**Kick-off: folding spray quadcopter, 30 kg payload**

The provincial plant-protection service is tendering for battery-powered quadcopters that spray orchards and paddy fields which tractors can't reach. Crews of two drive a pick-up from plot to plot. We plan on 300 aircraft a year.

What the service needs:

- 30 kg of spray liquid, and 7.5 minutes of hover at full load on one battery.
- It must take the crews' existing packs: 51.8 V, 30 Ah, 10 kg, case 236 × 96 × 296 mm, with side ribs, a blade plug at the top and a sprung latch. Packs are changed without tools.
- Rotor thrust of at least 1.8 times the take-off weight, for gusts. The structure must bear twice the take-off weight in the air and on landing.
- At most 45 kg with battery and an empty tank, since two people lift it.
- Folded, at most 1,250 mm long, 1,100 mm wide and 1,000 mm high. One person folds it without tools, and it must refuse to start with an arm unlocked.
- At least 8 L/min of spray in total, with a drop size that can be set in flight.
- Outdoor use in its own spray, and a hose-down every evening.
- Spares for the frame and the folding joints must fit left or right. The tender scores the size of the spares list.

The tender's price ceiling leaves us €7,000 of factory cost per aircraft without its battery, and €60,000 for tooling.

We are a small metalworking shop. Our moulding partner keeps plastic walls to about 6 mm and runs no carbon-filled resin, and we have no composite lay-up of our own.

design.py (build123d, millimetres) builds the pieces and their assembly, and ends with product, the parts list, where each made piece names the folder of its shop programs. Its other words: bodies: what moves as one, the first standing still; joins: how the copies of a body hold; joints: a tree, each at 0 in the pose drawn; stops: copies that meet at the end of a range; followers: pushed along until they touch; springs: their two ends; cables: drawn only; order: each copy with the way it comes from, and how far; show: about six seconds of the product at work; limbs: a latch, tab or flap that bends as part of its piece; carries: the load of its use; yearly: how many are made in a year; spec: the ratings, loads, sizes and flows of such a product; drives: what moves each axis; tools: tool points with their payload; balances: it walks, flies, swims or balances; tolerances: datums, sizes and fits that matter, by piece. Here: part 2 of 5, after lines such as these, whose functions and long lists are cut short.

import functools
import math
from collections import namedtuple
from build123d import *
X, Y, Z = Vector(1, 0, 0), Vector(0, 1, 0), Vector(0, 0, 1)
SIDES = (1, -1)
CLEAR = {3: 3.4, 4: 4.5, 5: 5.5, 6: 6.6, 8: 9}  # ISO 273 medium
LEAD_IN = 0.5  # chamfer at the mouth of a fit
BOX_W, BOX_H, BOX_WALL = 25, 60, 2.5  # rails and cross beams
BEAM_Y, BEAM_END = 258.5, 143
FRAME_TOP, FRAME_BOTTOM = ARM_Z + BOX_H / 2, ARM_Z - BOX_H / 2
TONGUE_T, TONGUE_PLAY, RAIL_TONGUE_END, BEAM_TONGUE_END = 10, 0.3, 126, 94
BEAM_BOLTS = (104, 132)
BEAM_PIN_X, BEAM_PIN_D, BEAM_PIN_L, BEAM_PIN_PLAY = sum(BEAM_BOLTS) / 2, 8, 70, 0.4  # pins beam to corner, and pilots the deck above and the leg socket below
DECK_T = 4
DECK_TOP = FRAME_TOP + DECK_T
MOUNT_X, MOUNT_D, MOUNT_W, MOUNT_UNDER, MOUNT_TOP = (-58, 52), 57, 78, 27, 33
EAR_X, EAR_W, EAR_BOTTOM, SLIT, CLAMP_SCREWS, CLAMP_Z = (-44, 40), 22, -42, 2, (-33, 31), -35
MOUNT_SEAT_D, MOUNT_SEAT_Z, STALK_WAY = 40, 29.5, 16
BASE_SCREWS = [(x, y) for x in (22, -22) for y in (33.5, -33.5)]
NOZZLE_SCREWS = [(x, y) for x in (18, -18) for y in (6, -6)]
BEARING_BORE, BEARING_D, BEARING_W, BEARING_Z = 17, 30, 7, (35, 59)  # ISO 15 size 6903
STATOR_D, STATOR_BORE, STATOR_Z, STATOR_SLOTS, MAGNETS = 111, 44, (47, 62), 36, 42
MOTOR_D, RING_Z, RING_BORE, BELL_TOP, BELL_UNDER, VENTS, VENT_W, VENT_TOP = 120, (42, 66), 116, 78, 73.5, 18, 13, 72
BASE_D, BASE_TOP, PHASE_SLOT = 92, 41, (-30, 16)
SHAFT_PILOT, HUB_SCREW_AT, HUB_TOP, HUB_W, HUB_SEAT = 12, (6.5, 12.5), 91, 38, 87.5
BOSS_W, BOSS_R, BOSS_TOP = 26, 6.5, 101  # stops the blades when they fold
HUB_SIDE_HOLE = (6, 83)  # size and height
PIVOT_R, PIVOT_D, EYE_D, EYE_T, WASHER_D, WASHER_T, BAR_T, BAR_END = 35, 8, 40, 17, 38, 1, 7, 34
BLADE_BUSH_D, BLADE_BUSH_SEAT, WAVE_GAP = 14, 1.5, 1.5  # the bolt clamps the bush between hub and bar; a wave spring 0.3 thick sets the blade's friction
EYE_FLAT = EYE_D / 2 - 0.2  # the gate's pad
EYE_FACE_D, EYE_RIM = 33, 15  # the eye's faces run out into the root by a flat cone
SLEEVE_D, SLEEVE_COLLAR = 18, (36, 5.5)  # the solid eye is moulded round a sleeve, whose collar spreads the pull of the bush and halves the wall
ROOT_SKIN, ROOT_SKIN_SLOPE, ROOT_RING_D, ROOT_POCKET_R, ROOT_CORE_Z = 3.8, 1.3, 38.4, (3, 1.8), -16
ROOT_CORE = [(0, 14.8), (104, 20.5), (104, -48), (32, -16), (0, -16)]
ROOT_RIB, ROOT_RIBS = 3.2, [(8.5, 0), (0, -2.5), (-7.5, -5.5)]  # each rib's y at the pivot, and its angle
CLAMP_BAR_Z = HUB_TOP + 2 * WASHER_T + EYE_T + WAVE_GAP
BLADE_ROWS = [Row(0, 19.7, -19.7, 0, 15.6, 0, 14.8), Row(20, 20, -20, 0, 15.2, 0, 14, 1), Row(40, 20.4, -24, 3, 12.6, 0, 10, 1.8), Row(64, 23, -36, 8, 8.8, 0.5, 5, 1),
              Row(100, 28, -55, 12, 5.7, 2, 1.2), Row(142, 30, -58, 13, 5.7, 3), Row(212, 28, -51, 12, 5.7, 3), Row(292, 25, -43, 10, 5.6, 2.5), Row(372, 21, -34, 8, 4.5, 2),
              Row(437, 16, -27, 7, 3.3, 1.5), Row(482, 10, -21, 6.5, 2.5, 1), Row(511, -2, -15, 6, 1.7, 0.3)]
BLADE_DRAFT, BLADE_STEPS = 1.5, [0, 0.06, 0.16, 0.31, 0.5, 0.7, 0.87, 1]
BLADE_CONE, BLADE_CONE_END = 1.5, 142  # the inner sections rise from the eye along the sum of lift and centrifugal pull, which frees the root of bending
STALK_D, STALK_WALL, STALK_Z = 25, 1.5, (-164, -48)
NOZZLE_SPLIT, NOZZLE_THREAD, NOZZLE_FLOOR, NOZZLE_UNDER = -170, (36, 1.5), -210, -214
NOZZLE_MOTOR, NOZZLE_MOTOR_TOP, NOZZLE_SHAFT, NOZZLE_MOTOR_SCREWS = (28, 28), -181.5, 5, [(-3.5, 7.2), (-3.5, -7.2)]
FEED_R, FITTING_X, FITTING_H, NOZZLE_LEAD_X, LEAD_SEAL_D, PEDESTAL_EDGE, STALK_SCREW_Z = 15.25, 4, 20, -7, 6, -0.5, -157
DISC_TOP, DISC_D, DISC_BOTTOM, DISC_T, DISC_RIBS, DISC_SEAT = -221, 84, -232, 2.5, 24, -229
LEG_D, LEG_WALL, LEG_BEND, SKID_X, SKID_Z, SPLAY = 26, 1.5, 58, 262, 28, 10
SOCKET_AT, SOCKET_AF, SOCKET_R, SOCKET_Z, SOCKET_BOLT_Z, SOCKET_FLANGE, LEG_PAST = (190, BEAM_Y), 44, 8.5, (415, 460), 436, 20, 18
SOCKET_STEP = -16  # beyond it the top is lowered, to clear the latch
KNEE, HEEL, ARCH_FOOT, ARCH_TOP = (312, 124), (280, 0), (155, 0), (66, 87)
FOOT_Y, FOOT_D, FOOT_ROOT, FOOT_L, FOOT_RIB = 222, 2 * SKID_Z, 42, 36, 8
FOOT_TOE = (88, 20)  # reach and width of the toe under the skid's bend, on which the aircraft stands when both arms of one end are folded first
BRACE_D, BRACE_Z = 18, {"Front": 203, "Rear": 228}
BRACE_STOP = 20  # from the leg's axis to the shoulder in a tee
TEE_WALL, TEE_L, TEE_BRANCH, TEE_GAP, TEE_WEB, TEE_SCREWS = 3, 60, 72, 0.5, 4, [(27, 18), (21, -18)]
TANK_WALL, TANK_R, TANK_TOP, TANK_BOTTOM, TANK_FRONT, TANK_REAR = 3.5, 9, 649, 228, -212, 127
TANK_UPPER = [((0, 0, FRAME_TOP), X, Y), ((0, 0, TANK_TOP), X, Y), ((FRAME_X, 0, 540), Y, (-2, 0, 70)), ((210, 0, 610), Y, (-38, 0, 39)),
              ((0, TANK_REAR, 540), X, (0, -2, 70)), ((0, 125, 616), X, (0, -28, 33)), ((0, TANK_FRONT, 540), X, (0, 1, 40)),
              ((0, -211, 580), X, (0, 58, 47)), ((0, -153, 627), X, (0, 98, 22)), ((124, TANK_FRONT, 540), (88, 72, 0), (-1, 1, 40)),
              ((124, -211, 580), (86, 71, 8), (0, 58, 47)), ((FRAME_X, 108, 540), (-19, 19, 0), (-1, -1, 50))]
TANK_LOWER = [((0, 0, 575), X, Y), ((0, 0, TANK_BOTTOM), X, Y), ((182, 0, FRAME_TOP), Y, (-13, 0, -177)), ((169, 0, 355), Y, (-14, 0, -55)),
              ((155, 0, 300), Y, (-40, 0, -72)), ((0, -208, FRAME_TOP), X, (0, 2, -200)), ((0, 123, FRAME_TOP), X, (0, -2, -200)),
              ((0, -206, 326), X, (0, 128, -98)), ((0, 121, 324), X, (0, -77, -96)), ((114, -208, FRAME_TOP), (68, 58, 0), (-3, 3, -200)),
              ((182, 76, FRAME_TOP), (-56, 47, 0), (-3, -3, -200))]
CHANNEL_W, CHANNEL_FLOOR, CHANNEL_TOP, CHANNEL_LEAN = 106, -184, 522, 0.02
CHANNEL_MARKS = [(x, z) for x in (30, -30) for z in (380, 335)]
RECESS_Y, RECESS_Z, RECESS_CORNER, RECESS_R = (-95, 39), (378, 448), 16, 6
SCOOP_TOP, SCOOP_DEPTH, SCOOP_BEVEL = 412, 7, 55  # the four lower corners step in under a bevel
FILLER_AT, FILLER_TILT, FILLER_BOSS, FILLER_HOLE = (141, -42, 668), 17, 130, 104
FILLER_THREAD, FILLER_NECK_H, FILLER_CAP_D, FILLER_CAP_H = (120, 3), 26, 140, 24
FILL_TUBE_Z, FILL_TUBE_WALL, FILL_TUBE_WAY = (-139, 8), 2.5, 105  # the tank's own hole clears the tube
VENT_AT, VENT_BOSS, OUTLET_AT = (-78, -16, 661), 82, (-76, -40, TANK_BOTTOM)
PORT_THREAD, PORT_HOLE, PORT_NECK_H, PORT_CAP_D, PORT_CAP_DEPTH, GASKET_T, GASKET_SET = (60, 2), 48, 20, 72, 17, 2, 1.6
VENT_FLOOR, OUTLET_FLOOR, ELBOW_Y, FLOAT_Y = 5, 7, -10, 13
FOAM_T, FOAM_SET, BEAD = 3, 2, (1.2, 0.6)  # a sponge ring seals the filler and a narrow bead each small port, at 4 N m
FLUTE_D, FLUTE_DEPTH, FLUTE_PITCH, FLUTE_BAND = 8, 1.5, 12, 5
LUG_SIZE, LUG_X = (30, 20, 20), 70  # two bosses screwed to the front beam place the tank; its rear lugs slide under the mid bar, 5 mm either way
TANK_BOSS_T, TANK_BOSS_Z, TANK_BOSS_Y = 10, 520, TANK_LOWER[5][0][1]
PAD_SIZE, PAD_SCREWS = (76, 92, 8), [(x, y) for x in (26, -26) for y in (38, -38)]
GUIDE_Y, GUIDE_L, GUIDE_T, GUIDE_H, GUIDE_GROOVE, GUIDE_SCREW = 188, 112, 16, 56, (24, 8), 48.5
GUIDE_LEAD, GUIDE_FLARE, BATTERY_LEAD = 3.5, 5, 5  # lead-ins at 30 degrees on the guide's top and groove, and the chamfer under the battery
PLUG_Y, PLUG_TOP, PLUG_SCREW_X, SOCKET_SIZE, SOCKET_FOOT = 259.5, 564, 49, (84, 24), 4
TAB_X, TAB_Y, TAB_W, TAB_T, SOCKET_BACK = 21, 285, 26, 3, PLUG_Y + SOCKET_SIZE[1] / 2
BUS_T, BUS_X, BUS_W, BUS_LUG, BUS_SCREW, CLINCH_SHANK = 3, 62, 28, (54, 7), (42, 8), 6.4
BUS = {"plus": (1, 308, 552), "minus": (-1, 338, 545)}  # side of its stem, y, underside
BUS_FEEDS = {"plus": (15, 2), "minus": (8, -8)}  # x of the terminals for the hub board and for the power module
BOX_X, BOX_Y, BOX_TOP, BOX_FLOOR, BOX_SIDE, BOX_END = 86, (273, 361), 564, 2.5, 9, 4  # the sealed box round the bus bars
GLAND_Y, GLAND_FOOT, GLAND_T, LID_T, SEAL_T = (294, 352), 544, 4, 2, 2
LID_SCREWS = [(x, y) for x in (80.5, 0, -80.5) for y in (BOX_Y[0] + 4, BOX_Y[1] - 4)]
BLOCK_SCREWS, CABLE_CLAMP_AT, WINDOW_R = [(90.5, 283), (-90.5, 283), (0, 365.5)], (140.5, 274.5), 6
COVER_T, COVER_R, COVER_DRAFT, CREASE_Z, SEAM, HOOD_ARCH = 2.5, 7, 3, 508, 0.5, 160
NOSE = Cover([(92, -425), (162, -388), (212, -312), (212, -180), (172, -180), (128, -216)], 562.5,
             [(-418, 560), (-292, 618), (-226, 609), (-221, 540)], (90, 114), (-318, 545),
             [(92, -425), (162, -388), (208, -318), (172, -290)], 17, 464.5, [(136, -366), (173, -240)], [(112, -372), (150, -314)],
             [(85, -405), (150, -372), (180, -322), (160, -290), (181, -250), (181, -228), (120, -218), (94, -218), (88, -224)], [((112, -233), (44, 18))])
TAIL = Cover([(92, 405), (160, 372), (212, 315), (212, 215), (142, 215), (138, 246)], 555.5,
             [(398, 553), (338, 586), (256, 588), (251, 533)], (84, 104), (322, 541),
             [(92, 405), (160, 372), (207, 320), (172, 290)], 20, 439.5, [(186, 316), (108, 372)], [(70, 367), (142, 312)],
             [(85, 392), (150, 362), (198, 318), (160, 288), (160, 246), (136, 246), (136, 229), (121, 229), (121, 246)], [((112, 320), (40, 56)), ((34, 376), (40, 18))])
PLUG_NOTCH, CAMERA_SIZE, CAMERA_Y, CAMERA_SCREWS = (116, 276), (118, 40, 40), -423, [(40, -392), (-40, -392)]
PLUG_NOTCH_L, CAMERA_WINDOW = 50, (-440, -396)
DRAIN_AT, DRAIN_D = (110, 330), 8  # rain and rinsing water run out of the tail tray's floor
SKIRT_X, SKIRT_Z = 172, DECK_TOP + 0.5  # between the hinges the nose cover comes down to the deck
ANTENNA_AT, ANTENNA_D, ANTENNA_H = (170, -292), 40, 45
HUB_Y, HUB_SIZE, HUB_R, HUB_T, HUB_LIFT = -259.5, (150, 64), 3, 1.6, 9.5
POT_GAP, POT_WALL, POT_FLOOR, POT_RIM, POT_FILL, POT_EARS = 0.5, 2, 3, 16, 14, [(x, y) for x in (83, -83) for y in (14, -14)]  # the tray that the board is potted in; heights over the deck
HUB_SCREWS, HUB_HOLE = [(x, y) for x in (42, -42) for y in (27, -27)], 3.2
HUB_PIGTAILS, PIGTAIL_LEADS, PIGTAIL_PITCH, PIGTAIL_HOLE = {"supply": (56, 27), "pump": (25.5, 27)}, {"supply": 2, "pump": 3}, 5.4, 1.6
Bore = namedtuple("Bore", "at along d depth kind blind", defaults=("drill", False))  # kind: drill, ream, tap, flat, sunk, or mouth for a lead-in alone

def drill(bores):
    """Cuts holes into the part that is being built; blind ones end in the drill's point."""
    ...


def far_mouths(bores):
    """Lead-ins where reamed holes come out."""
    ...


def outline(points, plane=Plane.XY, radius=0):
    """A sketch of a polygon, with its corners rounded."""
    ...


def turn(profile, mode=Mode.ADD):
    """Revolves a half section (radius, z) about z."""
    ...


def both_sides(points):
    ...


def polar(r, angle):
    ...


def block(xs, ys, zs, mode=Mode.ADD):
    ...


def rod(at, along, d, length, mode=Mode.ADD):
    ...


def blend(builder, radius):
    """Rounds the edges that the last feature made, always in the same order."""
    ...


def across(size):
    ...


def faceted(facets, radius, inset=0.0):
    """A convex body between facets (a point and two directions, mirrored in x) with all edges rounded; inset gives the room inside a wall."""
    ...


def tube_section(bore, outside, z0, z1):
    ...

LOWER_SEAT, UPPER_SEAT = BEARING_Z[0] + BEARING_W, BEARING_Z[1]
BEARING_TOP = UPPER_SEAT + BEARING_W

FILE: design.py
SPRING_SEAT, SPIGOT_R, STATOR_R = UPPER_SEAT - 1, MOUNT_SEAT_D / 2 - 0.05, STATOR_BORE / 2 - 0.02
SEAT_R, SLIDING_R = (BEARING_D - 0.01) / 2, (BEARING_D + 0.01) / 2  # the lower bearing takes the thrust in an M7 seat; the upper floats in an H7 seat on a wave spring
MOTOR_BASE = [(SEAT_R + 0.5, 30.5), (SPIGOT_R - 0.5, 30.5), (SPIGOT_R, 31), (SPIGOT_R, MOUNT_TOP), (BASE_D / 2 - 0.5, MOUNT_TOP), (BASE_D / 2, MOUNT_TOP + 0.5),
              (BASE_D / 2, BASE_TOP - 1), (BASE_D / 2 - 1, BASE_TOP), (26, BASE_TOP), (26, STATOR_Z[0]), (STATOR_R, STATOR_Z[0]), (STATOR_R, BEARING_TOP - 0.5),
              (STATOR_R - 0.5, BEARING_TOP), (SLIDING_R + 0.5, BEARING_TOP), (SLIDING_R, BEARING_TOP - 0.5), (SLIDING_R, SPRING_SEAT), (13.5, SPRING_SEAT), (13.5, LOWER_SEAT),
              (SEAT_R, LOWER_SEAT), (SEAT_R, 31)]
BASE_HOLES = [Bore((x, y, BASE_TOP), -Z, 4, BASE_TOP - MOUNT_TOP, "tap") for x, y in BASE_SCREWS]
JOURNAL_R, SHAFT_END, FLANGE_UNDER = (BEARING_BORE + 0.005) / 2, BEARING_Z[0] + 0.4, BEARING_TOP + 1.5  # journal k5
MOTOR_SHAFT = [(0, SHAFT_END), (JOURNAL_R - 0.5, SHAFT_END), (JOURNAL_R, SHAFT_END + 0.5), (JOURNAL_R, BEARING_TOP), (10.3, BEARING_TOP), (10.3, FLANGE_UNDER),
               (19, FLANGE_UNDER), (19.5, FLANGE_UNDER + 0.5), (19.5, BELL_UNDER), (SHAFT_PILOT / 2 - 0.02, BELL_UNDER), (SHAFT_PILOT / 2 - 0.02, 82.5), (SHAFT_PILOT / 2 - 0.5, 83), (0, 83)]
HUB_BOLTS = [(s * HUB_SCREW_AT[0], t * HUB_SCREW_AT[1]) for s in SIDES for t in SIDES]
SHAFT_HOLES = [Bore((x, y, BELL_UNDER), -Z, 5, BELL_UNDER - FLANGE_UNDER, "tap") for x, y in HUB_BOLTS]
SHAFT_THREAD = Bore((0, 0, SHAFT_END), Z, 6, 13, "tap", True)
BEARING_SPACER = tube_section(BEARING_BORE + 0.2, 20.5, LOWER_SEAT, UPPER_SEAT)
RETAINER_T = 4.5
SHAFT_RETAINER = [(CLEAR[6] / 2, RETAINER_T - 3.42), (CLEAR[6] / 2, 0), (10.3, 0), (10.3, RETAINER_T - 0.3), (10, RETAINER_T), (6.72, RETAINER_T)]
BELL_SPIGOT, BELL_BORE = RING_Z[1] - 3.5, 112.5
MOTOR_BELL = [(SHAFT_PILOT / 2, BELL_UNDER + LEAD_IN), (SHAFT_PILOT / 2 + LEAD_IN, BELL_UNDER), (BELL_BORE / 2 - 1, BELL_UNDER), (BELL_BORE / 2, BELL_UNDER - 1), (BELL_BORE / 2, BELL_SPIGOT), (RING_BORE / 2 - 0.5, BELL_SPIGOT),
              (RING_BORE / 2 - 0.03, BELL_SPIGOT + 0.5), (RING_BORE / 2 - 0.03, RING_Z[1]), (MOTOR_D / 2, RING_Z[1]), (MOTOR_D / 2, 74), (MOTOR_D / 2 - 2, 76), (28, BELL_TOP), (SHAFT_PILOT / 2, BELL_TOP)]
BELL_HOLES = [Bore((x, y, BELL_UNDER), Z, CLEAR[5], BELL_TOP - BELL_UNDER) for x, y in HUB_BOLTS]
HUB_PILOT = Bore((0, 0, BOSS_TOP), -Z, SHAFT_PILOT, BOSS_TOP - BELL_TOP, "ream")
HUB_HOLES = [HUB_PILOT, *(Bore((x, y, BOSS_TOP), -Z, CLEAR[5], HUB_PILOT.depth) for x, y in HUB_BOLTS), *(Bore((x, y, BOSS_TOP), -Z, 9.5, BOSS_TOP - HUB_SEAT, "flat", True) for x, y in HUB_BOLTS),
             *(Bore((s * PIVOT_R, 0, HUB_TOP), -Z, PIVOT_D, HUB_TOP - BELL_TOP, "tap") for s in SIDES)]
BUSH_SEATS = [Bore((s * PIVOT_R, 0, HUB_TOP), -Z, BLADE_BUSH_D, BLADE_BUSH_SEAT, "flat", True) for s in SIDES]
HUB_SIDE_HOLES = [Bore((0, s * HUB_W / 2, HUB_SIDE_HOLE[1]), Y * -s, HUB_SIDE_HOLE[0], 3, "drill", True) for s in SIDES]
BLADE_BUSH_L, BLADE_BUSH_R = CLAMP_BAR_Z - HUB_TOP + BLADE_BUSH_SEAT, BLADE_BUSH_D / 2 - 0.02
BLADE_BUSH = [(PIVOT_D / 2 + 0.1, 0), (BLADE_BUSH_R - 0.3, 0), (BLADE_BUSH_R, 0.3), (BLADE_BUSH_R, BLADE_BUSH_L - 0.3), (BLADE_BUSH_R - 0.3, BLADE_BUSH_L), (PIVOT_D / 2 + 0.1, BLADE_BUSH_L)]
SLEEVE_HALF = [(BLADE_BUSH_D / 2 + 0.05, EYE_T / 2 - 0.3), (BLADE_BUSH_D / 2 + 0.35, EYE_T / 2), (SLEEVE_D / 2, EYE_T / 2), (SLEEVE_D / 2, SLEEVE_COLLAR[1] / 2), (SLEEVE_COLLAR[0] / 2, SLEEVE_COLLAR[1] / 2)]
BLADE_SLEEVE = [*((r, -z) for r, z in SLEEVE_HALF), *reversed(SLEEVE_HALF)]
SINK_D = {3: 6.72, 6: 13.44, 8: 17.92}  # ISO 10642 heads


def make_motor_base():
    with BuildPart() as base:
        turn(MOTOR_BASE)
        with BuildSketch(Plane.XY.offset(MOUNT_TOP)):
            with Locations((PHASE_SLOT[0] - 15, 0)):
                RectangleRounded(30, PHASE_SLOT[1], 4.5)
        extrude(amount=BASE_TOP - MOUNT_TOP, mode=Mode.SUBTRACT)
        drill(BASE_HOLES)
    return base.part


def make_motor_shaft():
    with BuildPart() as shaft:
        turn(MOTOR_SHAFT)
        drill([*SHAFT_HOLES, SHAFT_THREAD])
    return shaft.part


def make_bearing_spacer():
    with BuildPart() as spacer:
        turn(BEARING_SPACER)
    return spacer.part


def make_shaft_retainer():
    with BuildPart() as retainer:
        turn(SHAFT_RETAINER)
    return retainer.part


def make_motor_bell():
    with BuildPart() as bell:
        turn(MOTOR_BELL)
        with BuildSketch(Plane.XY.offset(BELL_SPIGOT)):
            with PolarLocations(MOTOR_D / 2 - 2, VENTS):
                Rectangle(12, VENT_W)
        extrude(amount=VENT_TOP - BELL_SPIGOT, mode=Mode.SUBTRACT)
        drill(BELL_HOLES)
    return bell.part


def make_rotor_hub():
    with BuildPart() as hub:
        with BuildSketch(Plane.XY.offset(BELL_TOP)):
            SlotCenterToCenter(2 * PIVOT_R, HUB_W)
        extrude(amount=HUB_TOP - BELL_TOP)
        with BuildSketch(Plane.XY.offset(HUB_TOP)):
            RectangleRounded(BOSS_W, HUB_W, BOSS_R)
        extrude(amount=BOSS_TOP - HUB_TOP)
        drill(HUB_HOLES + far_mouths(HUB_HOLES) + HUB_SIDE_HOLES)
        drill(BUSH_SEATS)
    return hub.part


CLAMP_BAR_HOLES = [Bore((s * PIVOT_R, 0, BAR_T), -Z, PIVOT_D + 0.1, BAR_T) for s in SIDES]


def make_blade_clamp():
    with BuildPart() as bar:
        with BuildSketch():
            SlotCenterToCenter(2 * PIVOT_R, BAR_END)
            with Locations((0, 46), (0, -46)):
                Circle(34, mode=Mode.SUBTRACT)
        extrude(amount=BAR_T)
        with Locations(*(b.at for b in CLAMP_BAR_HOLES)):
            CounterSinkHole(CLAMP_BAR_HOLES[0].d / 2, SINK_D[8] / 2, counter_sink_angle=90)
    return bar.part


def make_blade_washer():
    with BuildPart() as washer:
        turn(tube_section(BLADE_BUSH_D + 0.4, WASHER_D, 0, WASHER_T))
    return washer.part


def make_blade_bush():
    with BuildPart() as bush:
        turn(BLADE_BUSH)
    return bush.part


def blade_line(row, hand, side):
    """Points across a blade from its leading edge: side 1 the upper face, -1 the lower, 0 the camber line."""
    centre, rise = row.lead + (row.trail - row.lead) * 0.42, min(row.x, BLADE_CONE_END) * math.tan(math.radians(BLADE_CONE)) - row.drop
    slender, draft = min(1.3, 0.5 + row.x / 125), abs(side) * row.land / 2 * math.tan(math.radians(BLADE_DRAFT))
    points = []
    for f in (0, 0.04, 0.14, 0.3, 0.5, 0.7, 0.87, 1):
        y = row.lead - draft + (row.trail - row.lead + 2 * draft) * f
        half = row.land / 2 + (row.thick - row.land) / 2 * math.sin(math.pi * f ** 0.55) ** slender * (0 < f < 1)
        points.append(Vector(row.x, hand * y, rise + (y - centre) * math.tan(math.radians(row.pitch)) + row.camber * (4 * f * (1 - f) - 0.75) + side * half))
    return points


def blade_section(row, hand):
    upper, middle, lower = (blade_line(row, hand, side) for side in (1, 0, -1))
    edges = [Edge.make_line(face[end], middle[end]) for face in (upper, lower) for end in (0, -1)]
    return Face(Wire([Edge.make_spline(upper, parameters=BLADE_STEPS), Edge.make_spline(lower, parameters=BLADE_STEPS), *edges]))


@functools.cache
def aerofoil(hand):
    with BuildPart() as foil:
        loft([blade_section(row, hand) for row in BLADE_ROWS])
    return foil.part


@functools.cache
def root_pockets(hand):
    """The steel that cores the root; its top follows the blade's upper face."""
    with BuildPart() as steel:
        with BuildSketch(Plane.XY.offset(ROOT_CORE_Z)) as plan:
            add(outline([(x, hand * y) for x, y in ROOT_CORE]))
            fillet(plan.vertices().group_by(Axis.X)[1], 40)
            Circle(ROOT_RING_D / 2, mode=Mode.SUBTRACT)
            for y, angle in ROOT_RIBS:
                with Locations((0, hand * y)):
                    Rectangle(BLADE_ROWS[-1].x, ROOT_RIB, hand * angle, mode=Mode.SUBTRACT)
            for pocket in plan.faces():  # the blunt corner of each pocket's end first, then the sharp one
                ends = pocket.vertices().sort_by(Axis.X)[:2]
                for corner, radius in zip(reversed(ends), ROOT_POCKET_R):
                    fillet(plan.vertices().sort_by_distance(corner)[0], radius)
        extrude(plan.sketch, -2 * ROOT_CORE_Z, Z, taper=0.6)
        add(Pos(0, 0, -ROOT_SKIN) * Rot(0, ROOT_SKIN_SLOPE, 0) * aerofoil(hand), mode=Mode.INTERSECT)
    return steel.part


def make_blade(hand):
    """hand 1 turns counter-clockwise, seen from above."""
    eye = [(0, EYE_T / 2), (EYE_FACE_D / 2, EYE_T / 2), (EYE_D / 2 - 0.2, EYE_RIM / 2)]
    with BuildPart() as blade:
        add(aerofoil(hand))
        turn([*eye, (EYE_D / 2, 0), *((r, -z) for r, z in reversed(eye))])
        split(bisect_by=Plane.YZ.offset(-EYE_FLAT))
        add(root_pockets(hand), mode=Mode.SUBTRACT)
        turn([(0, -EYE_T / 2), *BLADE_SLEEVE[2:-2], (0, EYE_T / 2)], Mode.SUBTRACT)
    return blade.part


def make_blade_sleeve():
    return turned(BLADE_SLEEVE)


def make_ccw_blade():
    return make_blade(1)


def make_cw_blade():
    return make_blade(-1)


# ======================================================================== Nozzle

STALK_SEAT = STALK_D / 2 + 0.05
NOZZLE_BRACKET = [(9, EAR_BOTTOM), (9, STALK_Z[1]), (STALK_SEAT, STALK_Z[1]), (STALK_SEAT, -65.5), (STALK_SEAT + 0.5, -66), (25, -66), (26, -65), (26, -51), (24, -49), (24, EAR_BOTTOM)]
BRACKET_SINK = 16
BRACKET_HOLES = [b for x, y in NOZZLE_SCREWS for b in (Bore((x, y, -66), Z, CLEAR[4], 66 + EAR_BOTTOM), Bore((x, y, -66), Z, 8, BRACKET_SINK, "flat", True))]
NOZZLE_R, RING_GROOVE = NOZZLE_THREAD[0] / 2, (33, NOZZLE_SPLIT - 3)
NOZZLE_CAP = [(0, NOZZLE_MOTOR_TOP), (NOZZLE_MOTOR[0] / 2, NOZZLE_MOTOR_TOP), (NOZZLE_MOTOR[0] / 2, -179), (NOZZLE_R - 1, -179), (NOZZLE_R, -178), (NOZZLE_R, RING_GROOVE[1]), (RING_GROOVE[0] / 2, RING_GROOVE[1]), (RING_GROOVE[0] / 2, NOZZLE_SPLIT),
              (22.5, NOZZLE_SPLIT), (22.5, -165), (14.5, -150), (STALK_SEAT + 0.5, -150), (STALK_SEAT, -150.5), (STALK_SEAT, STALK_Z[0]), (0, STALK_Z[0])]
NOZZLE_CAP_HOLES = [Bore((FITTING_X, 0, -179), Z, 8, STALK_Z[0] + 179, "tap"),
                    *(Bore((x, y, NOZZLE_MOTOR_TOP), Z, d, STALK_Z[0] - NOZZLE_MOTOR_TOP) for x, y, d in [(NOZZLE_LEAD_X, 0, LEAD_SEAL_D), *((*at, CLEAR[3]) for at in NOZZLE_MOTOR_SCREWS)])]
STALK_SCREW_HOLES = [Bore((0, s * 19.5, STALK_SCREW_Z), Y * -s, 4, 19.5 - STALK_SEAT + 0.2, "tap") for s in SIDES]
JACKET_R, SHELL_RELIEF = 17.2, (-182.5, -179.5)
NOZZLE_SHELL = [(4, NOZZLE_UNDER), (22, NOZZLE_UNDER), (42.5, -218), (42.5, -220), (44.5, -220), (45, -219.5), (45, -214), (36, -208), (20.5, -203), (20.5, NOZZLE_SPLIT),
                (NOZZLE_R + 0.5, NOZZLE_SPLIT), (NOZZLE_R + 0.1, NOZZLE_SPLIT - 0.4), (NOZZLE_R + 0.1, RING_GROOVE[1]), (NOZZLE_R, RING_GROOVE[1] - 0.1), (NOZZLE_R, SHELL_RELIEF[1]),
                (NOZZLE_R + 0.2, SHELL_RELIEF[1]), (NOZZLE_R + 0.2, SHELL_RELIEF[0]), (JACKET_R, SHELL_RELIEF[0]), (JACKET_R, NOZZLE_FLOOR), (4, NOZZLE_FLOOR)]
SHELL_HOLES = [Bore((*polar(FEED_R, 30 + 60 * k), NOZZLE_UNDER), Z, 3, 4) for k in range(6)]
DISC_WELL, DISC_RIM_Z, SHAFT_FLAT = 28, -224.5, 2
DISC_UNDERSIDE = [(0, DISC_BOTTOM), (DISC_WELL + 1, DISC_BOTTOM), (DISC_D / 2, DISC_RIM_Z)]


def make_nozzle_bracket():
    with BuildPart() as bracket:
        turn(NOZZLE_BRACKET)
        drill(BRACKET_HOLES)
    return bracket.part


def make_nozzle_stalk():
    with BuildPart() as stalk:
        turn(tube_section(STALK_D - 2 * STALK_WALL, STALK_D, *STALK_Z))
    return stalk.part


def make_nozzle_cap():
    """The motor hangs on a half-round pedestal, bedded in sealant round its lead and screws, so that the shell screws on without turning it."""
    with BuildPart() as cap:
        turn(NOZZLE_CAP)
        block((PEDESTAL_EDGE, NOZZLE_R), across(2 * NOZZLE_R), (NOZZLE_MOTOR_TOP, -179), Mode.SUBTRACT)
        drill(NOZZLE_CAP_HOLES + STALK_SCREW_HOLES)
    return cap.part


def make_nozzle_shell():
    """The liquid cools the motor on its way down the jacket, and falls through six holes into the disc."""
    with BuildPart() as shell:
        turn(NOZZLE_SHELL)
        drill(SHELL_HOLES)
    return shell.part


def make_nozzle_disc():
    floor, rim = DISC_BOTTOM + DISC_T, DISC_RIM_Z + 2
    with BuildPart() as disc:
        turn([*DISC_UNDERSIDE, (DISC_D / 2 - 0.1, rim), (DISC_D / 2 - 1.3, rim), (DISC_WELL, floor), (5.2, floor), (5, DISC_TOP), (0, DISC_TOP)])
        rib = extrude(outline([(18, floor - 0.5), (DISC_WELL, floor - 0.5), (40, rim - 1), (40, rim), (DISC_WELL, floor + 2), (20, floor + 1.5)], Plane.XZ), 0.6, both=True, mode=Mode.PRIVATE)
        with PolarLocations(0, DISC_RIBS):
            add(rib)
        with BuildSketch(Plane.XY.offset(DISC_SEAT)):
            Circle(NOZZLE_SHAFT / 2 + 0.03)
            split(bisect_by=Plane.YZ.offset(SHAFT_FLAT + 0.03), keep=Keep.BOTTOM)
        extrude(amount=10, mode=Mode.SUBTRACT)
        rod((0, 0, DISC_BOTTOM), Z, CLEAR[3] - 0.2, 4, Mode.SUBTRACT)
    return disc.part


# ======================================================================== Landing gear

def up_leg(z):
    """Where a leg's axis is at height z, in the plane of its skid."""
    bolt = Vector(BEAM_Y, (SOCKET_BOLT_Z - SKID_Z) / math.cos(math.radians(SPLAY)))
    return Vector(*KNEE) + (bolt - Vector(*KNEE)) * (((z - SKID_Z) / math.cos(math.radians(SPLAY)) - KNEE[1]) / (bolt.Y - KNEE[1]))


SKID_PLANE = Plane((SKID_X, 0, SKID_Z), x_dir=Y, z_dir=(math.cos(math.radians(SPLAY)), 0, math.sin(math.radians(SPLAY))))
LEG_BOLT = up_leg(SOCKET_BOLT_Z)
LEG_UP = (LEG_BOLT - Vector(*KNEE)).normalized()
SKID_PATH = both_sides([ARCH_TOP, ARCH_FOOT, HEEL, KNEE, tuple(LEG_BOLT + LEG_UP * LEG_PAST)[:2]][::-1])
LEG_AT = SKID_PLANE.from_local_coords(LEG_BOLT)  # the rear right leg, in the aircraft
LEG_WAY = SKID_PLANE.from_local_coords(LEG_BOLT + LEG_UP) - LEG_AT
LEG_BOLT_WAY = Vector(*polar(1, -45))


def skid_holes():
    way = SKID_PLANE.to_local_coords(SKID_PLANE.origin + LEG_BOLT_WAY)
    at = LEG_BOLT - way * (LEG_D / 2)
    return [Bore((s * at.X, at.Y, at.Z), (s * way.X, way.Y, way.Z), CLEAR[5], LEG_D) for s in SIDES]


def make_skid():
    with BuildPart() as skid:
        with BuildLine() as path:
            FilletPolyline(*SKID_PATH, radius=LEG_BEND)
        with BuildSketch(Plane(SKID_PATH[0], z_dir=LEG_UP)):
            Circle(LEG_D / 2)
            Circle(LEG_D / 2 - LEG_WALL, mode=Mode.SUBTRACT)
        sweep(path=path.wire())
        drill([b._replace(at=Vector(b.at) - Vector(b.along), depth=b.depth + 2) for b in skid_holes()])
    return skid.part


def socket_bore(hand):
    """The leg's axis in a socket whose origin is on its own axis, at the floor; z points down the leg."""
    at = LEG_AT + LEG_WAY * LEG_PAST - Vector(*SOCKET_AT)
    return Plane((at.X, hand * at.Y, at.Z), z_dir=(-LEG_WAY.X, -hand * LEG_WAY.Y, -LEG_WAY.Z))


def socket_holes(hand):
    way = Vector(LEG_BOLT_WAY.X, hand * LEG_BOLT_WAY.Y)
    pilot = Bore((BEAM_PIN_X - SOCKET_AT[0], 0, FRAME_BOTTOM), -Z, BEAM_PIN_D + BEAM_PIN_PLAY, BEAM_PIN_L - BOX_H - DECK_T + 1, "drill", True)
    return ([pilot, *(Bore((x - SOCKET_AT[0], 0, FRAME_BOTTOM), -Z, 6, SOCKET_FLANGE, "tap") for x in BEAM_BOLTS)],
            [Bore(Vector(0, 0, SOCKET_BOLT_Z) + way * SOCKET_AF / 2, -way, CLEAR[5], SOCKET_AF)])


def make_leg_socket(hand):
    corners = [polar(SOCKET_AF / 2 / math.cos(math.radians(22.5)), 22.5 + 45 * k) for k in range(8)]
    (x, y), half, start = corners[2], BOX_W / 2 - 0.5, BEAM_TONGUE_END - SOCKET_AT[0]
    flange = [(x - y + half, half), (start, half), (start, -half), (x - y + half, -half)]
    with BuildPart() as socket:
        extrude(outline(corners, Plane.XY.offset(SOCKET_Z[0]), SOCKET_R), FRAME_BOTTOM - SOCKET_FLANGE - SOCKET_Z[0])
        extrude(outline([*corners[:3], *flange, *corners[5:]], Plane.XY.offset(FRAME_BOTTOM - SOCKET_FLANGE), SOCKET_R), SOCKET_FLANGE)
        block((SOCKET_STEP, SOCKET_AF), across(2 * SOCKET_AF), (SOCKET_Z[1], FRAME_BOTTOM), Mode.SUBTRACT)
        bore = socket_bore(hand)
        rod(bore.origin, bore.z_dir, LEG_D + 0.2, 60, Mode.SUBTRACT)
        drill(sum(socket_holes(hand), []))
    return socket.part


def make_leg_socket_a():
    return make_leg_socket(1)


def make_leg_socket_b():
    return make_leg_socket(-1)


TEE_ANGLE = math.degrees(math.acos(-LEG_WAY.X))


def tee_body(hand, inset=0):
    """Half of a tee, split in the plane of its tubes: the brace runs along x. With inset, the room for the tubes."""
    leg = Vector(*polar(1, hand * TEE_ANGLE))
    with BuildPart() as tee:
        rod((0, 0, 0), X, BRACE_D + 2 * (TEE_WALL - inset), TEE_BRANCH + 10)
        if inset:
            split(bisect_by=Plane((BRACE_STOP, 0, BRACE_D / 2), z_dir=X - Z * 0.03))
            rod((0, 0, 0), X, BRACE_D - 2 * LEG_WALL, TEE_BRANCH)
        rod(leg * -TEE_L, leg, LEG_D + 2 * (TEE_WALL - inset), 2 * TEE_L)
        if not inset:
            web = [(5, 28), (30, 25), (46, 8), (46, -8), (24, -25), (-4, -28)]
            extrude(outline([(x, hand * y) for x, y in web], radius=4), TEE_GAP + TEE_WEB, Z, taper=2)
            for way, reach in ((leg, TEE_L / 2), (-leg, TEE_L / 2), (X, TEE_BRANCH)):
                split(bisect_by=Plane(way * reach, z_dir=way + Z * 0.06), keep=Keep.BOTTOM)
            split(bisect_by=Plane.XY.offset(TEE_GAP))
    return tee.part


def make_tee_half(hand):
    with BuildPart() as half:
        add(tee_body(hand))
        add(tee_body(hand, TEE_WALL), mode=Mode.SUBTRACT)
        drill([Bore((x, hand * y, TEE_GAP), Z, CLEAR[4], TEE_WEB) for x, y in TEE_SCREWS])
    return half.part


def make_tee_half_a():
    return make_tee_half(1)


def make_tee_half_b():
    return make_tee_half(-1)


def brace_end(end):
    """Where a brace's axis meets that of the right leg."""
    return SKID_PLANE.from_local_coords(up_leg(BRACE_Z[end]))


def make_brace(end):
    with BuildPart() as brace:
        length = round(2 * (brace_end(end).X - BRACE_STOP) - 0.1, 1)
        turn(tube_section(BRACE_D - 2 * LEG_WALL, BRACE_D, *across(length)))
    return brace.part


def make_front_brace():
    return make_brace("Front")


def make_rear_brace():
    return make_brace("Rear")


def foot_section():
    step = (FOOT_L - FOOT_RIB) / 2
    ribs = [(r / 2, k * step + s * w / 2) for k in (-1, 0, 1) for r, s, w in ((FOOT_ROOT, -1, FOOT_RIB), (FOOT_D, -1, FOOT_RIB - 3), (FOOT_D, 1, FOOT_RIB - 3), (FOOT_ROOT, 1, FOOT_RIB))]
    reach = FOOT_TOE[0]  # the outermost rib runs on as the toe
    return [(0, -FOOT_L / 2), *ribs[:-2], (FOOT_D / 2, reach - 3), (FOOT_D / 2 - 3, reach), (0, reach)]


FOOT_BORES = [(0, LEG_D - 1), (17, 4)]  # the tube's seat is stretched on; the small hole lets the rubber give


def make_foot():
    """z points out along the skid and x up in its plane; the toe lies close under the bend, which presses it on the ground."""
    bend = HEEL[0] - LEG_BEND * math.tan(math.atan2(KNEE[1] - HEEL[1], KNEE[0] - HEEL[0]) / 2) - FOOT_Y
    with BuildPart() as foot:
        turn(foot_section())
        for s in SIDES:
            block(across(2 * FOOT_D), (s * FOOT_TOE[1] / 2, s * FOOT_D), (FOOT_L / 2, 2 * FOOT_TOE[0]), Mode.SUBTRACT)
        with BuildSketch(Plane.XZ):
            with Locations((LEG_BEND, bend)):
                Circle(LEG_BEND + LEG_D / 2 + 0.3)
            with Locations((0, FOOT_L / 2)):
                Rectangle(4 * FOOT_D, 4 * FOOT_D, align=(Align.CENTER, Align.MIN), mode=Mode.INTERSECT)
        extrude(amount=FOOT_D, both=True, mode=Mode.SUBTRACT)
        drill([Bore((x, 0, -FOOT_L / 2), Z, d, FOOT_L) for x, d in FOOT_BORES])
    return foot.part


# ======================================================================== Tank

FILLER = Plane(FILLER_AT, x_dir=(math.cos(math.radians(FILLER_TILT)), 0, -math.sin(math.radians(FILLER_TILT))), z_dir=(math.sin(math.radians(FILLER_TILT)), 0, math.cos(math.radians(FILLER_TILT))))
VENT, OUTLET = Plane(VENT_AT), Plane(OUTLET_AT, x_dir=-X, z_dir=-Z)
TANK_HOLES = [Bore(p.origin, -p.z_dir, d, TANK_WALL + 1, "flat") for p, d in ((FILLER, FILL_TUBE_WAY), (VENT, PORT_HOLE), (OUTLET, PORT_HOLE))]
TANK_MARKS = [Bore((x, CHANNEL_FLOOR + (CHANNEL_TOP - z) * CHANNEL_LEAN - 0.1, z), Y, 3, 0.7, "drill", True) for x, z in CHANNEL_MARKS]
TANK_PARTING = FRAME_TOP + TANK_R


def port_seat(top, d, inset):
    with BuildPart() as boss:
        with Locations((top.origin.X, top.origin.Y, 592)):
            Cone(d / 2 + 1.5 - inset, d / 2 - 0.7 - inset, 125, align=(Align.CENTER, Align.CENTER, Align.MIN))
        split(bisect_by=top.offset(-inset), keep=Keep.BOTTOM)
        fillet(boss.faces().sort_by(Axis.Z)[-1].edges(), 6 - inset)
    return boss.part


def corner_scoop(facet, inset):
    """What a scoop takes off a corner facet of the lower tank."""
    at, along, down = (Vector(v) for v in facet)
    at, down = at + down * ((SCOOP_TOP - at.Z) / down.Z), down.normalized()
    out = along.cross(down).normalized()
    out *= math.copysign(1, out.X)
    side = Plane(at, x_dir=out, z_dir=along)
    up = math.copysign(1, side.y_dir.Z)
    with BuildPart() as scoop:
        with BuildSketch(side) as section:
            run = 3 * SCOOP_DEPTH
            Polygon((-SCOOP_DEPTH, 0), (-SCOOP_DEPTH, -up * 220), (run - SCOOP_DEPTH, -up * 220), (run - SCOOP_DEPTH, up * run * math.tan(math.radians(SCOOP_BEVEL))), align=None)
            if inset:
                offset(amount=inset, kind=Kind.INTERSECTION)
            fillet(section.vertices().sort_by_distance((-SCOOP_DEPTH, 0))[0], 5 + inset)
        extrude(amount=150, both=True)
    return scoop.part

def tank_body(inset=0.0):
    """The outside of the tank, or with inset its room."""
    with BuildPart() as tank:
        add(faceted(TANK_LOWER, TANK_R, inset))
        half = CHANNEL_W / 2
        channel = [((0, CHANNEL_FLOOR, CHANNEL_TOP), X, (0, CHANNEL_LEAN, -1)), ((half - 12, CHANNEL_FLOOR, CHANNEL_TOP), (12, -24, 0), (2, 2, -200)),
                   ((0, CHANNEL_FLOOR, CHANNEL_TOP - 20), X, (0, -24, 20)), ((0, -260, 200), X, Y), ((0, -260, 400), X, Z)]
        add(faceted(channel, 6, -inset), mode=Mode.SUBTRACT)
        blend(tank, 6 - inset)
        add(faceted(TANK_UPPER, TANK_R, inset))
        blend(tank, 1.5 + inset)
        for top, d in ((FILLER, FILLER_BOSS), (VENT, VENT_BOSS)):
            add(port_seat(top, d, inset))
            blend(tank, 2 + inset)
        scoops = [corner_scoop(facet, inset) for facet in TANK_LOWER[-2:]]
        add([*scoops, *(mirror(scoop, Plane.YZ, mode=Mode.PRIVATE) for scoop in scoops)], mode=Mode.SUBTRACT)
        blend(tank, 5 - inset)
        (x, _, z), _, (dx, _, dz) = TANK_LOWER[2]
        side = Plane.YZ.offset(x + dx * (RECESS_Z[0] + 2 - z) / dz - inset)  # the panel's floor is upright and runs out below
        with BuildSketch(side, mode=Mode.PRIVATE) as floor:
            with Locations((sum(RECESS_Y) / 2, sum(RECESS_Z) / 2)):
                Rectangle(RECESS_Y[1] - RECESS_Y[0] + inset / 2, RECESS_Z[1] - RECESS_Z[0] + inset / 2)
            chamfer(floor.vertices(), RECESS_CORNER)
            fillet(floor.vertices(), RECESS_R)
        recess = extrude(floor.sketch, 10, taper=-60, mode=Mode.PRIVATE)
        add([recess, mirror(recess, Plane.YZ, mode=Mode.PRIVATE)], mode=Mode.SUBTRACT)
    return tank.part


def make_tank():
    with BuildPart() as tank:
        add(tank_body())
        add(tank_body(TANK_WALL), mode=Mode.SUBTRACT)
        drill(TANK_HOLES + TANK_MARKS)
    return tank.part


def neck_relief(thread):
    return thread[0] / 2 - thread[1], (3, 3 + 2 * thread[1])


def neck_section(thread, bore, height, step):
    """A threaded neck with the flange by which it is spin-welded to the tank."""
    r, pitch = thread[0] / 2, thread[1]
    root, (z0, z1) = neck_relief(thread)
    return [(bore / 2, 0), (r + 2, 0), (r + 2, z0), (root, z0), (root, z1), (r, z1), (r, height - pitch * 0.7), (r - pitch * 0.7, height), *step]


def cap_relief(thread, depth):
    return thread[0] / 2 + 0.5, (-2 * thread[1], 0)


def cap_section(thread, d, depth, floor):
    """A screw cap whose gasket seat is z = 0; the gasket lies in the thread's relief."""
    r, (root, (z0, z1)) = thread[0] / 2, cap_relief(thread, depth)
    return [(0, 0), (root, z1), (root, z0), (r, z0), (r, 0.5 - depth), (r + 0.5, -depth), (d / 2 - 1, -depth), (d / 2, 1 - depth), (d / 2, floor - 3), (d / 2 - 3, floor), (0, floor)]


SCREEN_SEAT = (109, FILLER_NECK_H - 4)
FILLER_NECK = neck_section(FILLER_THREAD, FILLER_HOLE, FILLER_NECK_H, [(SCREEN_SEAT[0] / 2, FILLER_NECK_H), (SCREEN_SEAT[0] / 2, SCREEN_SEAT[1]), (FILLER_HOLE / 2, SCREEN_SEAT[1])])
PORT_NECK = neck_section(PORT_THREAD, PORT_HOLE, PORT_NECK_H - BEAD[1], [(PORT_HOLE / 2 + sum(BEAD), PORT_NECK_H - BEAD[1]), (PORT_HOLE / 2 + BEAD[0], PORT_NECK_H), (PORT_HOLE / 2, PORT_NECK_H)])
FILLER_CAP_DEPTH = FILLER_CAP_H - 4
FILLER_CAP = cap_section(FILLER_THREAD, FILLER_CAP_D, FILLER_CAP_DEPTH, 4)
VENT_CAP = cap_section(PORT_THREAD, PORT_CAP_D, PORT_CAP_DEPTH, VENT_FLOOR)
OUTLET_CAP = cap_section(PORT_THREAD, PORT_CAP_D, PORT_CAP_DEPTH, OUTLET_FLOOR)
VENT_HOLES = [Bore((0, 0, VENT_FLOOR), -Z, 4, VENT_FLOOR), *(Bore((*polar(6, 90 * k), VENT_FLOOR), -Z, 3, VENT_FLOOR) for k in range(4))]  # for the breather valve and its air
OUTLET_HOLES = [Bore((0, ELBOW_Y, OUTLET_FLOOR), -Z, 16, OUTLET_FLOOR, "tap"), Bore((0, FLOAT_Y, OUTLET_FLOOR), -Z, 8, OUTLET_FLOOR, "tap")]
FILLER_GASKET, PORT_GASKET, ELBOW_GASKET, FLOAT_GASKET = (108, 120), (45, 60), (16, 22), (8, 14)
PAD_HOLES = [Bore((x, y, PAD_SIZE[2]), -Z, 5, PAD_SIZE[2]) for x, y in PAD_SCREWS]


def turned(profile, holes=()):
    with BuildPart() as piece:
        turn(profile)
        drill(holes)
    return piece.part


def make_filler_neck():
    return turned(FILLER_NECK)


def make_fill_tube():
    return turned(tube_section(FILLER_HOLE - 2 * FILL_TUBE_WALL, FILLER_HOLE, *FILL_TUBE_Z))


def make_port_neck():
    return turned(PORT_NECK)


def flutes(d):
    """How many flutes a cap has, and the radius of their centres."""
    return round(math.pi * d / FLUTE_PITCH), (d + FLUTE_D) / 2 - FLUTE_DEPTH


def fluted_cap(profile, holes=()):
    count, radius = flutes(2 * max(r for r, _ in profile))
    with BuildPart() as cap:
        turn(profile)
        with BuildSketch(Plane.XY.offset(min(z for _, z in profile) + FLUTE_BAND)):
            with PolarLocations(radius, count):
                Circle(FLUTE_D / 2)
        extrude(amount=FILLER_CAP_H, mode=Mode.SUBTRACT)
        drill(holes)
    return cap.part


def make_filler_cap():
    return fluted_cap(FILLER_CAP)


def make_vent_cap():
    return fluted_cap(VENT_CAP, VENT_HOLES)


def make_outlet_cap():
    return fluted_cap(OUTLET_CAP, OUTLET_HOLES)


def make_filler_gasket():
    return turned(tube_section(*FILLER_GASKET, -FOAM_T, 0))


def make_port_gasket():
    return turned(tube_section(*PORT_GASKET, -GASKET_T, 0))


def make_elbow_gasket():
    return turned(tube_section(*ELBOW_GASKET, 0, GASKET_T))


def make_float_gasket():
    return turned(tube_section(*FLOAT_GASKET, -GASKET_T, 0))


def make_tank_lug():
    with BuildPart() as piece:
        Box(*LUG_SIZE, align=(Align.CENTER, Align.MIN, Align.MAX))
    return piece.part


TANK_BOSS_HOLES = [Bore((0, 0, 0), -Z, 5, TANK_BOSS_T)]


def make_tank_boss():
    with BuildPart() as boss:
        Box(LUG_SIZE[0], LUG_SIZE[2], TANK_BOSS_T, align=(Align.CENTER, Align.CENTER, Align.MAX))
        drill(TANK_BOSS_HOLES)
    return boss.part


def make_pump_pad():
    with BuildPart() as pad:
        Box(*PAD_SIZE, align=(Align.CENTER, Align.CENTER, Align.MIN))
        drill(PAD_HOLES)
    return pad.part


# ======================================================================== Battery bay and bus bars

GUIDE_HOLES = [Bore((0, -GUIDE_SCREW, 0), -Z, 5, 16, "tap", True), Bore((0, GUIDE_SCREW, 0), -Z, 5, 16, "tap", True)]
GUIDE_WINDOW = (17, 34, 27)


def make_battery_guide():
    """Its groove faces -x."""
    with BuildPart() as guide:
        Box(GUIDE_T, GUIDE_L, GUIDE_H, align=(Align.CENTER, Align.CENTER, Align.MAX))
        face, half, steep = -GUIDE_T / 2, GUIDE_GROOVE[0] / 2, math.tan(math.radians(60))
        groove = both_sides([(half, -GUIDE_H), (half, -GUIDE_FLARE * steep), (half + GUIDE_FLARE, 0)])
        extrude(outline(groove, Plane.YZ.offset(face)), GUIDE_GROOVE[1], X, mode=Mode.SUBTRACT)
        extrude(outline([(face, 0), (face + GUIDE_LEAD, 0), (face, -GUIDE_LEAD * steep)], Plane.XZ), GUIDE_L, both=True, mode=Mode.SUBTRACT)
        with BuildSketch(Plane.YZ):
            with Locations(*((s * (GUIDE_WINDOW[2] + 2), -GUIDE_H / 2) for s in SIDES)):
                RectangleRounded(*GUIDE_WINDOW[:2], 6)
        extrude(amount=GUIDE_T, both=True, mode=Mode.SUBTRACT)
        drill(GUIDE_HOLES)
    return guide.part


def bus_lugs(pole):
    return [(s * BUS_LUG[0], BUS[pole][1] + t * BUS_LUG[1]) for s in SIDES for t in SIDES]


def tab_screws(pole):
    return [(BUS[pole][0] * TAB_X + x, TAB_Y) for x in across(TAB_W / 2)]


def bus_screws(pole):
    return [(s * BUS_SCREW[0], BUS[pole][1] + s * BUS_SCREW[1]) for s in SIDES]


def bus_terminals(pole):
    return [*bus_lugs(pole), *tab_screws(pole), *((x, BUS[pole][1]) for x in BUS_FEEDS[pole])]


def bus_holes(pole):
    return [Bore((x, y, BUS_T), -Z, CLINCH_SHANK, BUS_T) for x, y in bus_terminals(pole)] + [Bore((x, y, BUS_T), -Z, CLEAR[4], BUS_T) for x, y in bus_screws(pole)]


def bus_blank(pole):
    side, y, _ = BUS[pole]
    x0, x1, near, far = side * TAB_X - TAB_W / 2, side * TAB_X + TAB_W / 2, y - BUS_W / 2, y + BUS_W / 2
    return outline([(x0, TAB_Y - 7), (x1, TAB_Y - 7), (x1, near), (BUS_X, near), (BUS_X, far), (-BUS_X, far), (-BUS_X, near), (x0, near)], radius=2)


def make_bus_bar(pole):
    with BuildPart() as bar:
        extrude(bus_blank(pole), BUS_T, Z)
        drill(bus_holes(pole))
    return bar.part


def make_plus_bar():
    return make_bus_bar("plus")


def make_minus_bar():
    return make_bus_bar("minus")


def box_plan():
    with BuildSketch() as plan:
        with Locations((0, sum(BOX_Y) / 2)):
            RectangleRounded(2 * BOX_X, BOX_Y[1] - BOX_Y[0], 4)
    return plan.sketch


def box_room():
    with BuildSketch() as room:
        with Locations((0, sum(BOX_Y) / 2)):
            Rectangle(2 * (BOX_X - BOX_SIDE), BOX_Y[1] - BOX_Y[0] - 2 * BOX_END)
        with Locations(*LID_SCREWS):
            Circle(4, mode=Mode.SUBTRACT)
    return room.sketch


def tab_windows():
    """Where the socket's tabs enter the box: x and z of each window's middle."""
    return [(side * TAB_X, z + BUS_T + TAB_T / 2) for side, _, z in BUS.values()]


def make_bus_block():
    """A box that carries the plus bar over the stem of the minus bar; the leads leave through a rubber gland in each side."""
    with BuildPart() as box:
        extrude(Pos(0, 0, DECK_TOP) * box_plan(), BOX_TOP - DECK_TOP, Z)
        extrude(Pos(0, 0, DECK_TOP + BOX_FLOOR) * box_room(), BOX_TOP - DECK_TOP, Z, mode=Mode.SUBTRACT)
        for pole, (_, y, z) in BUS.items():
            for x, screw_y in bus_screws(pole):
                block([x + v for v in across(11)], [y + v for v in across(BUS_W - 2)], (DECK_TOP, z))
                rod((x, screw_y, z), -Z, 2.8, 7.5, Mode.SUBTRACT)  # blind: the screws are live
        for s in SIDES:
            block([s * (BOX_X - BOX_SIDE / 2) + v for v in across(GLAND_T)], GLAND_Y, (GLAND_FOOT, BOX_TOP), Mode.SUBTRACT)
            block((s * (BOX_X - BOX_SIDE), s * BOX_X), (GLAND_Y[0] + 2, GLAND_Y[1] - 2), (GLAND_FOOT + 2, BOX_TOP), Mode.SUBTRACT)
        for x, z in tab_windows():
            block([x + v for v in across(TAB_W + 1)], (BOX_Y[0], BOX_Y[0] + BOX_END), [z + v for v in across(TAB_T + 1)], Mode.SUBTRACT)
        for x, y in BLOCK_SCREWS:
            rod((x, y, DECK_TOP), Z, 15, BOX_FLOOR)
        drill([*(Bore((x, y, DECK_TOP), Z, CLEAR[4], BOX_FLOOR) for x, y in BLOCK_SCREWS), *(Bore((x, y, BOX_TOP), -Z, 2.3, 8, "flat", True) for x, y in LID_SCREWS)])
    return box.part


def make_bus_lid():
    with BuildPart() as lid:
        extrude(box_plan(), LID_T, Z)
        drill([Bore((x, y, 0), Z, 3.2, LID_T) for x, y in LID_SCREWS])
    return lid.part


def make_lid_seal():
    with BuildPart() as seal:
        extrude(box_plan() - box_room(), FOAM_T, Z)
        drill([Bore((x, y, 0), Z, 3.2, FOAM_T) for x, y in LID_SCREWS])
    return seal.part


def make_socket_seal():
    """Lies between the socket and the box; its y is the height over the deck."""
    with BuildPart() as seal:
        with BuildSketch():
            Rectangle(SOCKET_SIZE[0], BOX_TOP - DECK_TOP - 0.5, align=(Align.CENTER, Align.MIN))
            with Locations(*((x, z - DECK_TOP) for x, z in tab_windows())):
                Rectangle(TAB_W, TAB_T, mode=Mode.SUBTRACT)
        extrude(amount=SEAL_T)
    return seal.part


def make_lead_gland():
    """Threaded on the leads before their terminals are crimped; its x and y are the aircraft's y and z."""
    with BuildPart() as gland:
        block((GLAND_Y[0] - 0.3, GLAND_Y[1] + 0.3), (GLAND_FOOT - 0.3, BOX_TOP), (0, GLAND_T))
        drill([Bore((y + t * BUS_LUG[1], z + BUS_T + LUG_AXIS, 0), Z, 6 if t else 3, GLAND_T) for _, y, z in BUS.values() for t in (-1, 0, 1)])
    return gland.part


# ======================================================================== Covers

def hood(cover, inset):
    """The raised middle of a cover: an arched ridge with leaning sides."""
    (tip, peak, back, foot), (narrow, wide) = cover.hood, cover.hood_w
    way, base = math.copysign(1, tip[0]), foot[1]
    with BuildPart() as ridge:
        with BuildSketch(Plane.YZ) as side:
            Polygon(tip, peak, back, foot, (tip[0], base), align=None)
            if inset:
                offset(amount=-inset, kind=Kind.INTERSECTION)
            for corner, radius in ((peak, HOOD_ARCH), (back, COVER_R + 2)):
                fillet(side.vertices().sort_by_distance(corner)[0], radius - inset)
        extrude(amount=2 * wide, both=True)
        for s in SIDES:
            a, b = Vector(s * narrow, *tip), Vector(s * wide, *peak)
            normal = (b - a).cross(Vector(s * 0.5, 0, -1)).normalized()
            normal *= math.copysign(1, normal.X * s)
            split(bisect_by=Plane(a - normal * inset, z_dir=normal), keep=Keep.BOTTOM)
        flanks = [f for f in ridge.faces() if abs(f.normal_at().X) > 0.5]
        fillet([e for f in flanks for e in f.edges() if e.center().Z > base + 12 and way * (e.center().Y - tip[0]) < -4], COVER_R - inset)
    return ridge.part


def cover_body(cover, inset=0.0):
    """The outside of a cover, or with inset the tool that it is formed over."""
    with BuildPart() as body:
        with BuildSketch(Plane.XY.offset(CREASE_Z + SEAM)):
            add(outline(both_sides(cover.plan), radius=COVER_R + 6))
            if inset:
                offset(amount=-inset)
        extrude(amount=cover.shoulder - inset - CREASE_Z - SEAM, taper=COVER_DRAFT)
        fillet(body.faces().sort_by(Axis.Z)[-1].edges(), COVER_R - inset)
        with BuildPart(mode=Mode.PRIVATE) as ridge:
            add(hood(cover, inset))
            split(bisect_by=Plane.XY.offset(cover.shoulder - inset - 1))
        add(ridge.part)
        blend(body, COVER_T + 2 if inset else COVER_T + 1)
    return body.part


def cover_holes(cover):
    holes = [Bore((x, y, cover.shoulder), -Z, CLEAR[4], COVER_T + 0.5) for x, y in both_sides(cover.posts)]
    return holes + [Bore((x, y, cover.shoulder), -Z, 10.5, COVER_T + 0.5) for x, y in both_sides([ANTENNA_AT]) if cover is NOSE]


def make_cover(cover):
    with BuildPart() as shell:
        add(cover_body(cover))
        add(cover_body(cover, COVER_T), mode=Mode.SUBTRACT)
        block(across(500), (0, cover.notch[0]), (CREASE_Z, SKIRT_Z), Mode.SUBTRACT)  # clears the frame
        for s in SIDES:
            block((s * SKIRT_X * (cover is NOSE), s * 250), (0, cover.notch[0]), (CREASE_Z, cover.notch[1]), Mode.SUBTRACT)  # and the hinges
        if cover is TAIL:
            with BuildSketch(Plane.XY.offset(CREASE_Z)):
                with Locations((0, PLUG_NOTCH[1] - PLUG_NOTCH_L / 2)):
                    RectangleRounded(PLUG_NOTCH[0], PLUG_NOTCH_L, 6)
            extrude(amount=100, mode=Mode.SUBTRACT)
        drill(cover_holes(cover))
    return shell.part


def make_nose_cover():
    return make_cover(NOSE)


def make_tail_cover():
    return make_cover(TAIL)


def tray_body(cover, inset=0.0, top=CREASE_Z):
    rim = [Vector(x, y, CREASE_Z) for x, y in [(0, cover.tray[0][1]), *cover.tray, (0, cover.tray[-1][1])]]
    middle = Vector(0, (rim[0].Y + rim[-1].Y) / 2, CREASE_Z)
    facets = [((0, middle.Y, cover.floor), X, Y), ((0, middle.Y, CREASE_Z + 30), X, Y)]
    for k, (a, b) in enumerate(zip(rim, rim[1:])):
        inward = Z.cross(b - a).normalized()
        inward *= math.copysign(1, inward.dot(middle - a))
        facets.append((a, b - a, inward * math.tan(math.radians(cover.tray_lean if k < 3 else 5)) - Z))
    with BuildPart() as body:
        add(faceted(facets, COVER_R, inset))
        split(bisect_by=Plane.XY.offset(top), keep=Keep.BOTTOM)
    return body.part


def tray_holes(cover):
    holes = [Bore((x, y, cover.floor), Z, CLEAR[4], COVER_T + 0.5) for x, y in both_sides(cover.hangers)]
    return holes + [Bore((x, y, cover.floor), Z, CLEAR[3], COVER_T + 0.5) for x, y in CAMERA_SCREWS if cover is NOSE]


def tray_drains(cover):
    """The nose tray needs none: it drains through the camera's window."""
    return [Bore((x, y, cover.floor), Z, DRAIN_D, COVER_T + 0.5) for x, y in both_sides([DRAIN_AT]) if cover is TAIL]


def make_tray(cover):
    with BuildPart() as tray:
        add(tray_body(cover))
        add(tray_body(cover, COVER_T), mode=Mode.SUBTRACT)
        if cover is NOSE:
            block(across(CAMERA_SIZE[0] + 2), CAMERA_WINDOW, (cover.floor + COVER_T, CREASE_Z), Mode.SUBTRACT)
        drill(tray_holes(cover) + tray_drains(cover))
    return tray.part


def make_nose_tray():
    return make_tray(NOSE)


def make_tail_tray():
    return make_tray(TAIL)


def make_hub_board():
    with BuildPart() as board:
        with BuildSketch():
            RectangleRounded(*HUB_SIZE, HUB_R)
            with Locations(*HUB_SCREWS):
                Circle(HUB_HOLE / 2, mode=Mode.SUBTRACT)
            for name, at in HUB_PIGTAILS.items():
                with Locations(at), GridLocations(PIGTAIL_PITCH, 1, PIGTAIL_LEADS[name], 1):
                    Circle(PIGTAIL_HOLE / 2, mode=Mode.SUBTRACT)
        extrude(amount=HUB_T)
    return board.part


def pot_room():
    """The inside of the hub tray, round its four posts."""
    with BuildPart() as room:
        with BuildSketch(Plane.XY.offset(POT_FLOOR + POT_WALL)):
            RectangleRounded(*(size + 2 * POT_GAP for size in HUB_SIZE), HUB_R + POT_GAP)
        extrude(amount=POT_RIM - POT_FLOOR - POT_WALL)
        for x, y in HUB_SCREWS:
            rod((x, y, 0), Z, 7.5, HUB_LIFT, Mode.SUBTRACT)
    return room.part


def make_hub_tray():
    """Stands on four ears, over the heads of the flow meter's screws."""
    rim = POT_GAP + POT_WALL
    with BuildPart() as tray:
        with BuildSketch(Plane.XY.offset(POT_FLOOR)):
            RectangleRounded(*(size + 2 * rim for size in HUB_SIZE), HUB_R + rim)
        extrude(amount=POT_RIM - POT_FLOOR)
        with BuildSketch():
            with Locations(*((x - math.copysign(4.5, x), y) for x, y in POT_EARS)):
                SlotCenterToCenter(9, 9)
        extrude(amount=POT_FLOOR + 1)
        add(pot_room(), mode=Mode.SUBTRACT)
        drill([*(Bore((x, y, 0), Z, CLEAR[3], POT_FLOOR + 1) for x, y in POT_EARS), *(Bore((x, y, HUB_LIFT), -Z, 2.3, 5.4, "flat", True) for x, y in HUB_SCREWS)])
    return tray.part


# ======================================================================== Bought parts, to their sizes

def cap_screw(d, length):  # ISO 4762
    head = {3: 5.5, 4: 7, 5: 8.5, 6: 10}[d]
    return socket_screw([(head / 2, 0), (head / 2, 0.9 * d), (0.45 * head, d), (0, d)], d, length, d)


def button_screw(d, length):  # ISO 7380
    head, high = 1.9 * d, 0.55 * d
    return socket_screw([(head / 2, 0), (head / 2, 0.15 * high), (0.45 * head, 0.4 * high), (0.21 * head, high), (0, high)], d, length, high)


def sunk_screw(d, length):  # ISO 10642
    return socket_screw([(d / 2, (d - SINK_D[d]) / 2), (SINK_D[d] / 2, 0), (0, 0)], d, length, 0)


def socket_screw(head, d, length, top):
    with BuildPart() as screw:
        turn([(0, -length), (0.4 * d, -length), (d / 2, 0.1 * d - length), *([(d / 2, 0)] if top else []), *head])
        with BuildSketch(Plane.XY.offset(top)):
            RegularPolygon(0.3 * d, 6, major_radius=False)
        extrude(amount=-0.4 * d, mode=Mode.SUBTRACT)
    return screw.part


def set_screw(d, length):  # ISO 4026
    return socket_screw([(d / 2, 0), (0, 0)], d, length, 0)


def tapping_screw(d, length):  # ISO 7049
    head, high = {2.9: (5.5, 2.4), 3.5: (7, 2.6)}[d]
    return turned([(0, -length), (d / 2, 2 - length), (d / 2, 0), (head / 2, 0), (head / 2, 0.55 * high), (0.31 * head, high), (0, high)])


def hexagon(flats, z0, z1):
    with BuildSketch(Plane.XY.offset(z0)) as section:
        RegularPolygon(flats / 2, 6, major_radius=False)
    extrude(section.sketch, z1 - z0)
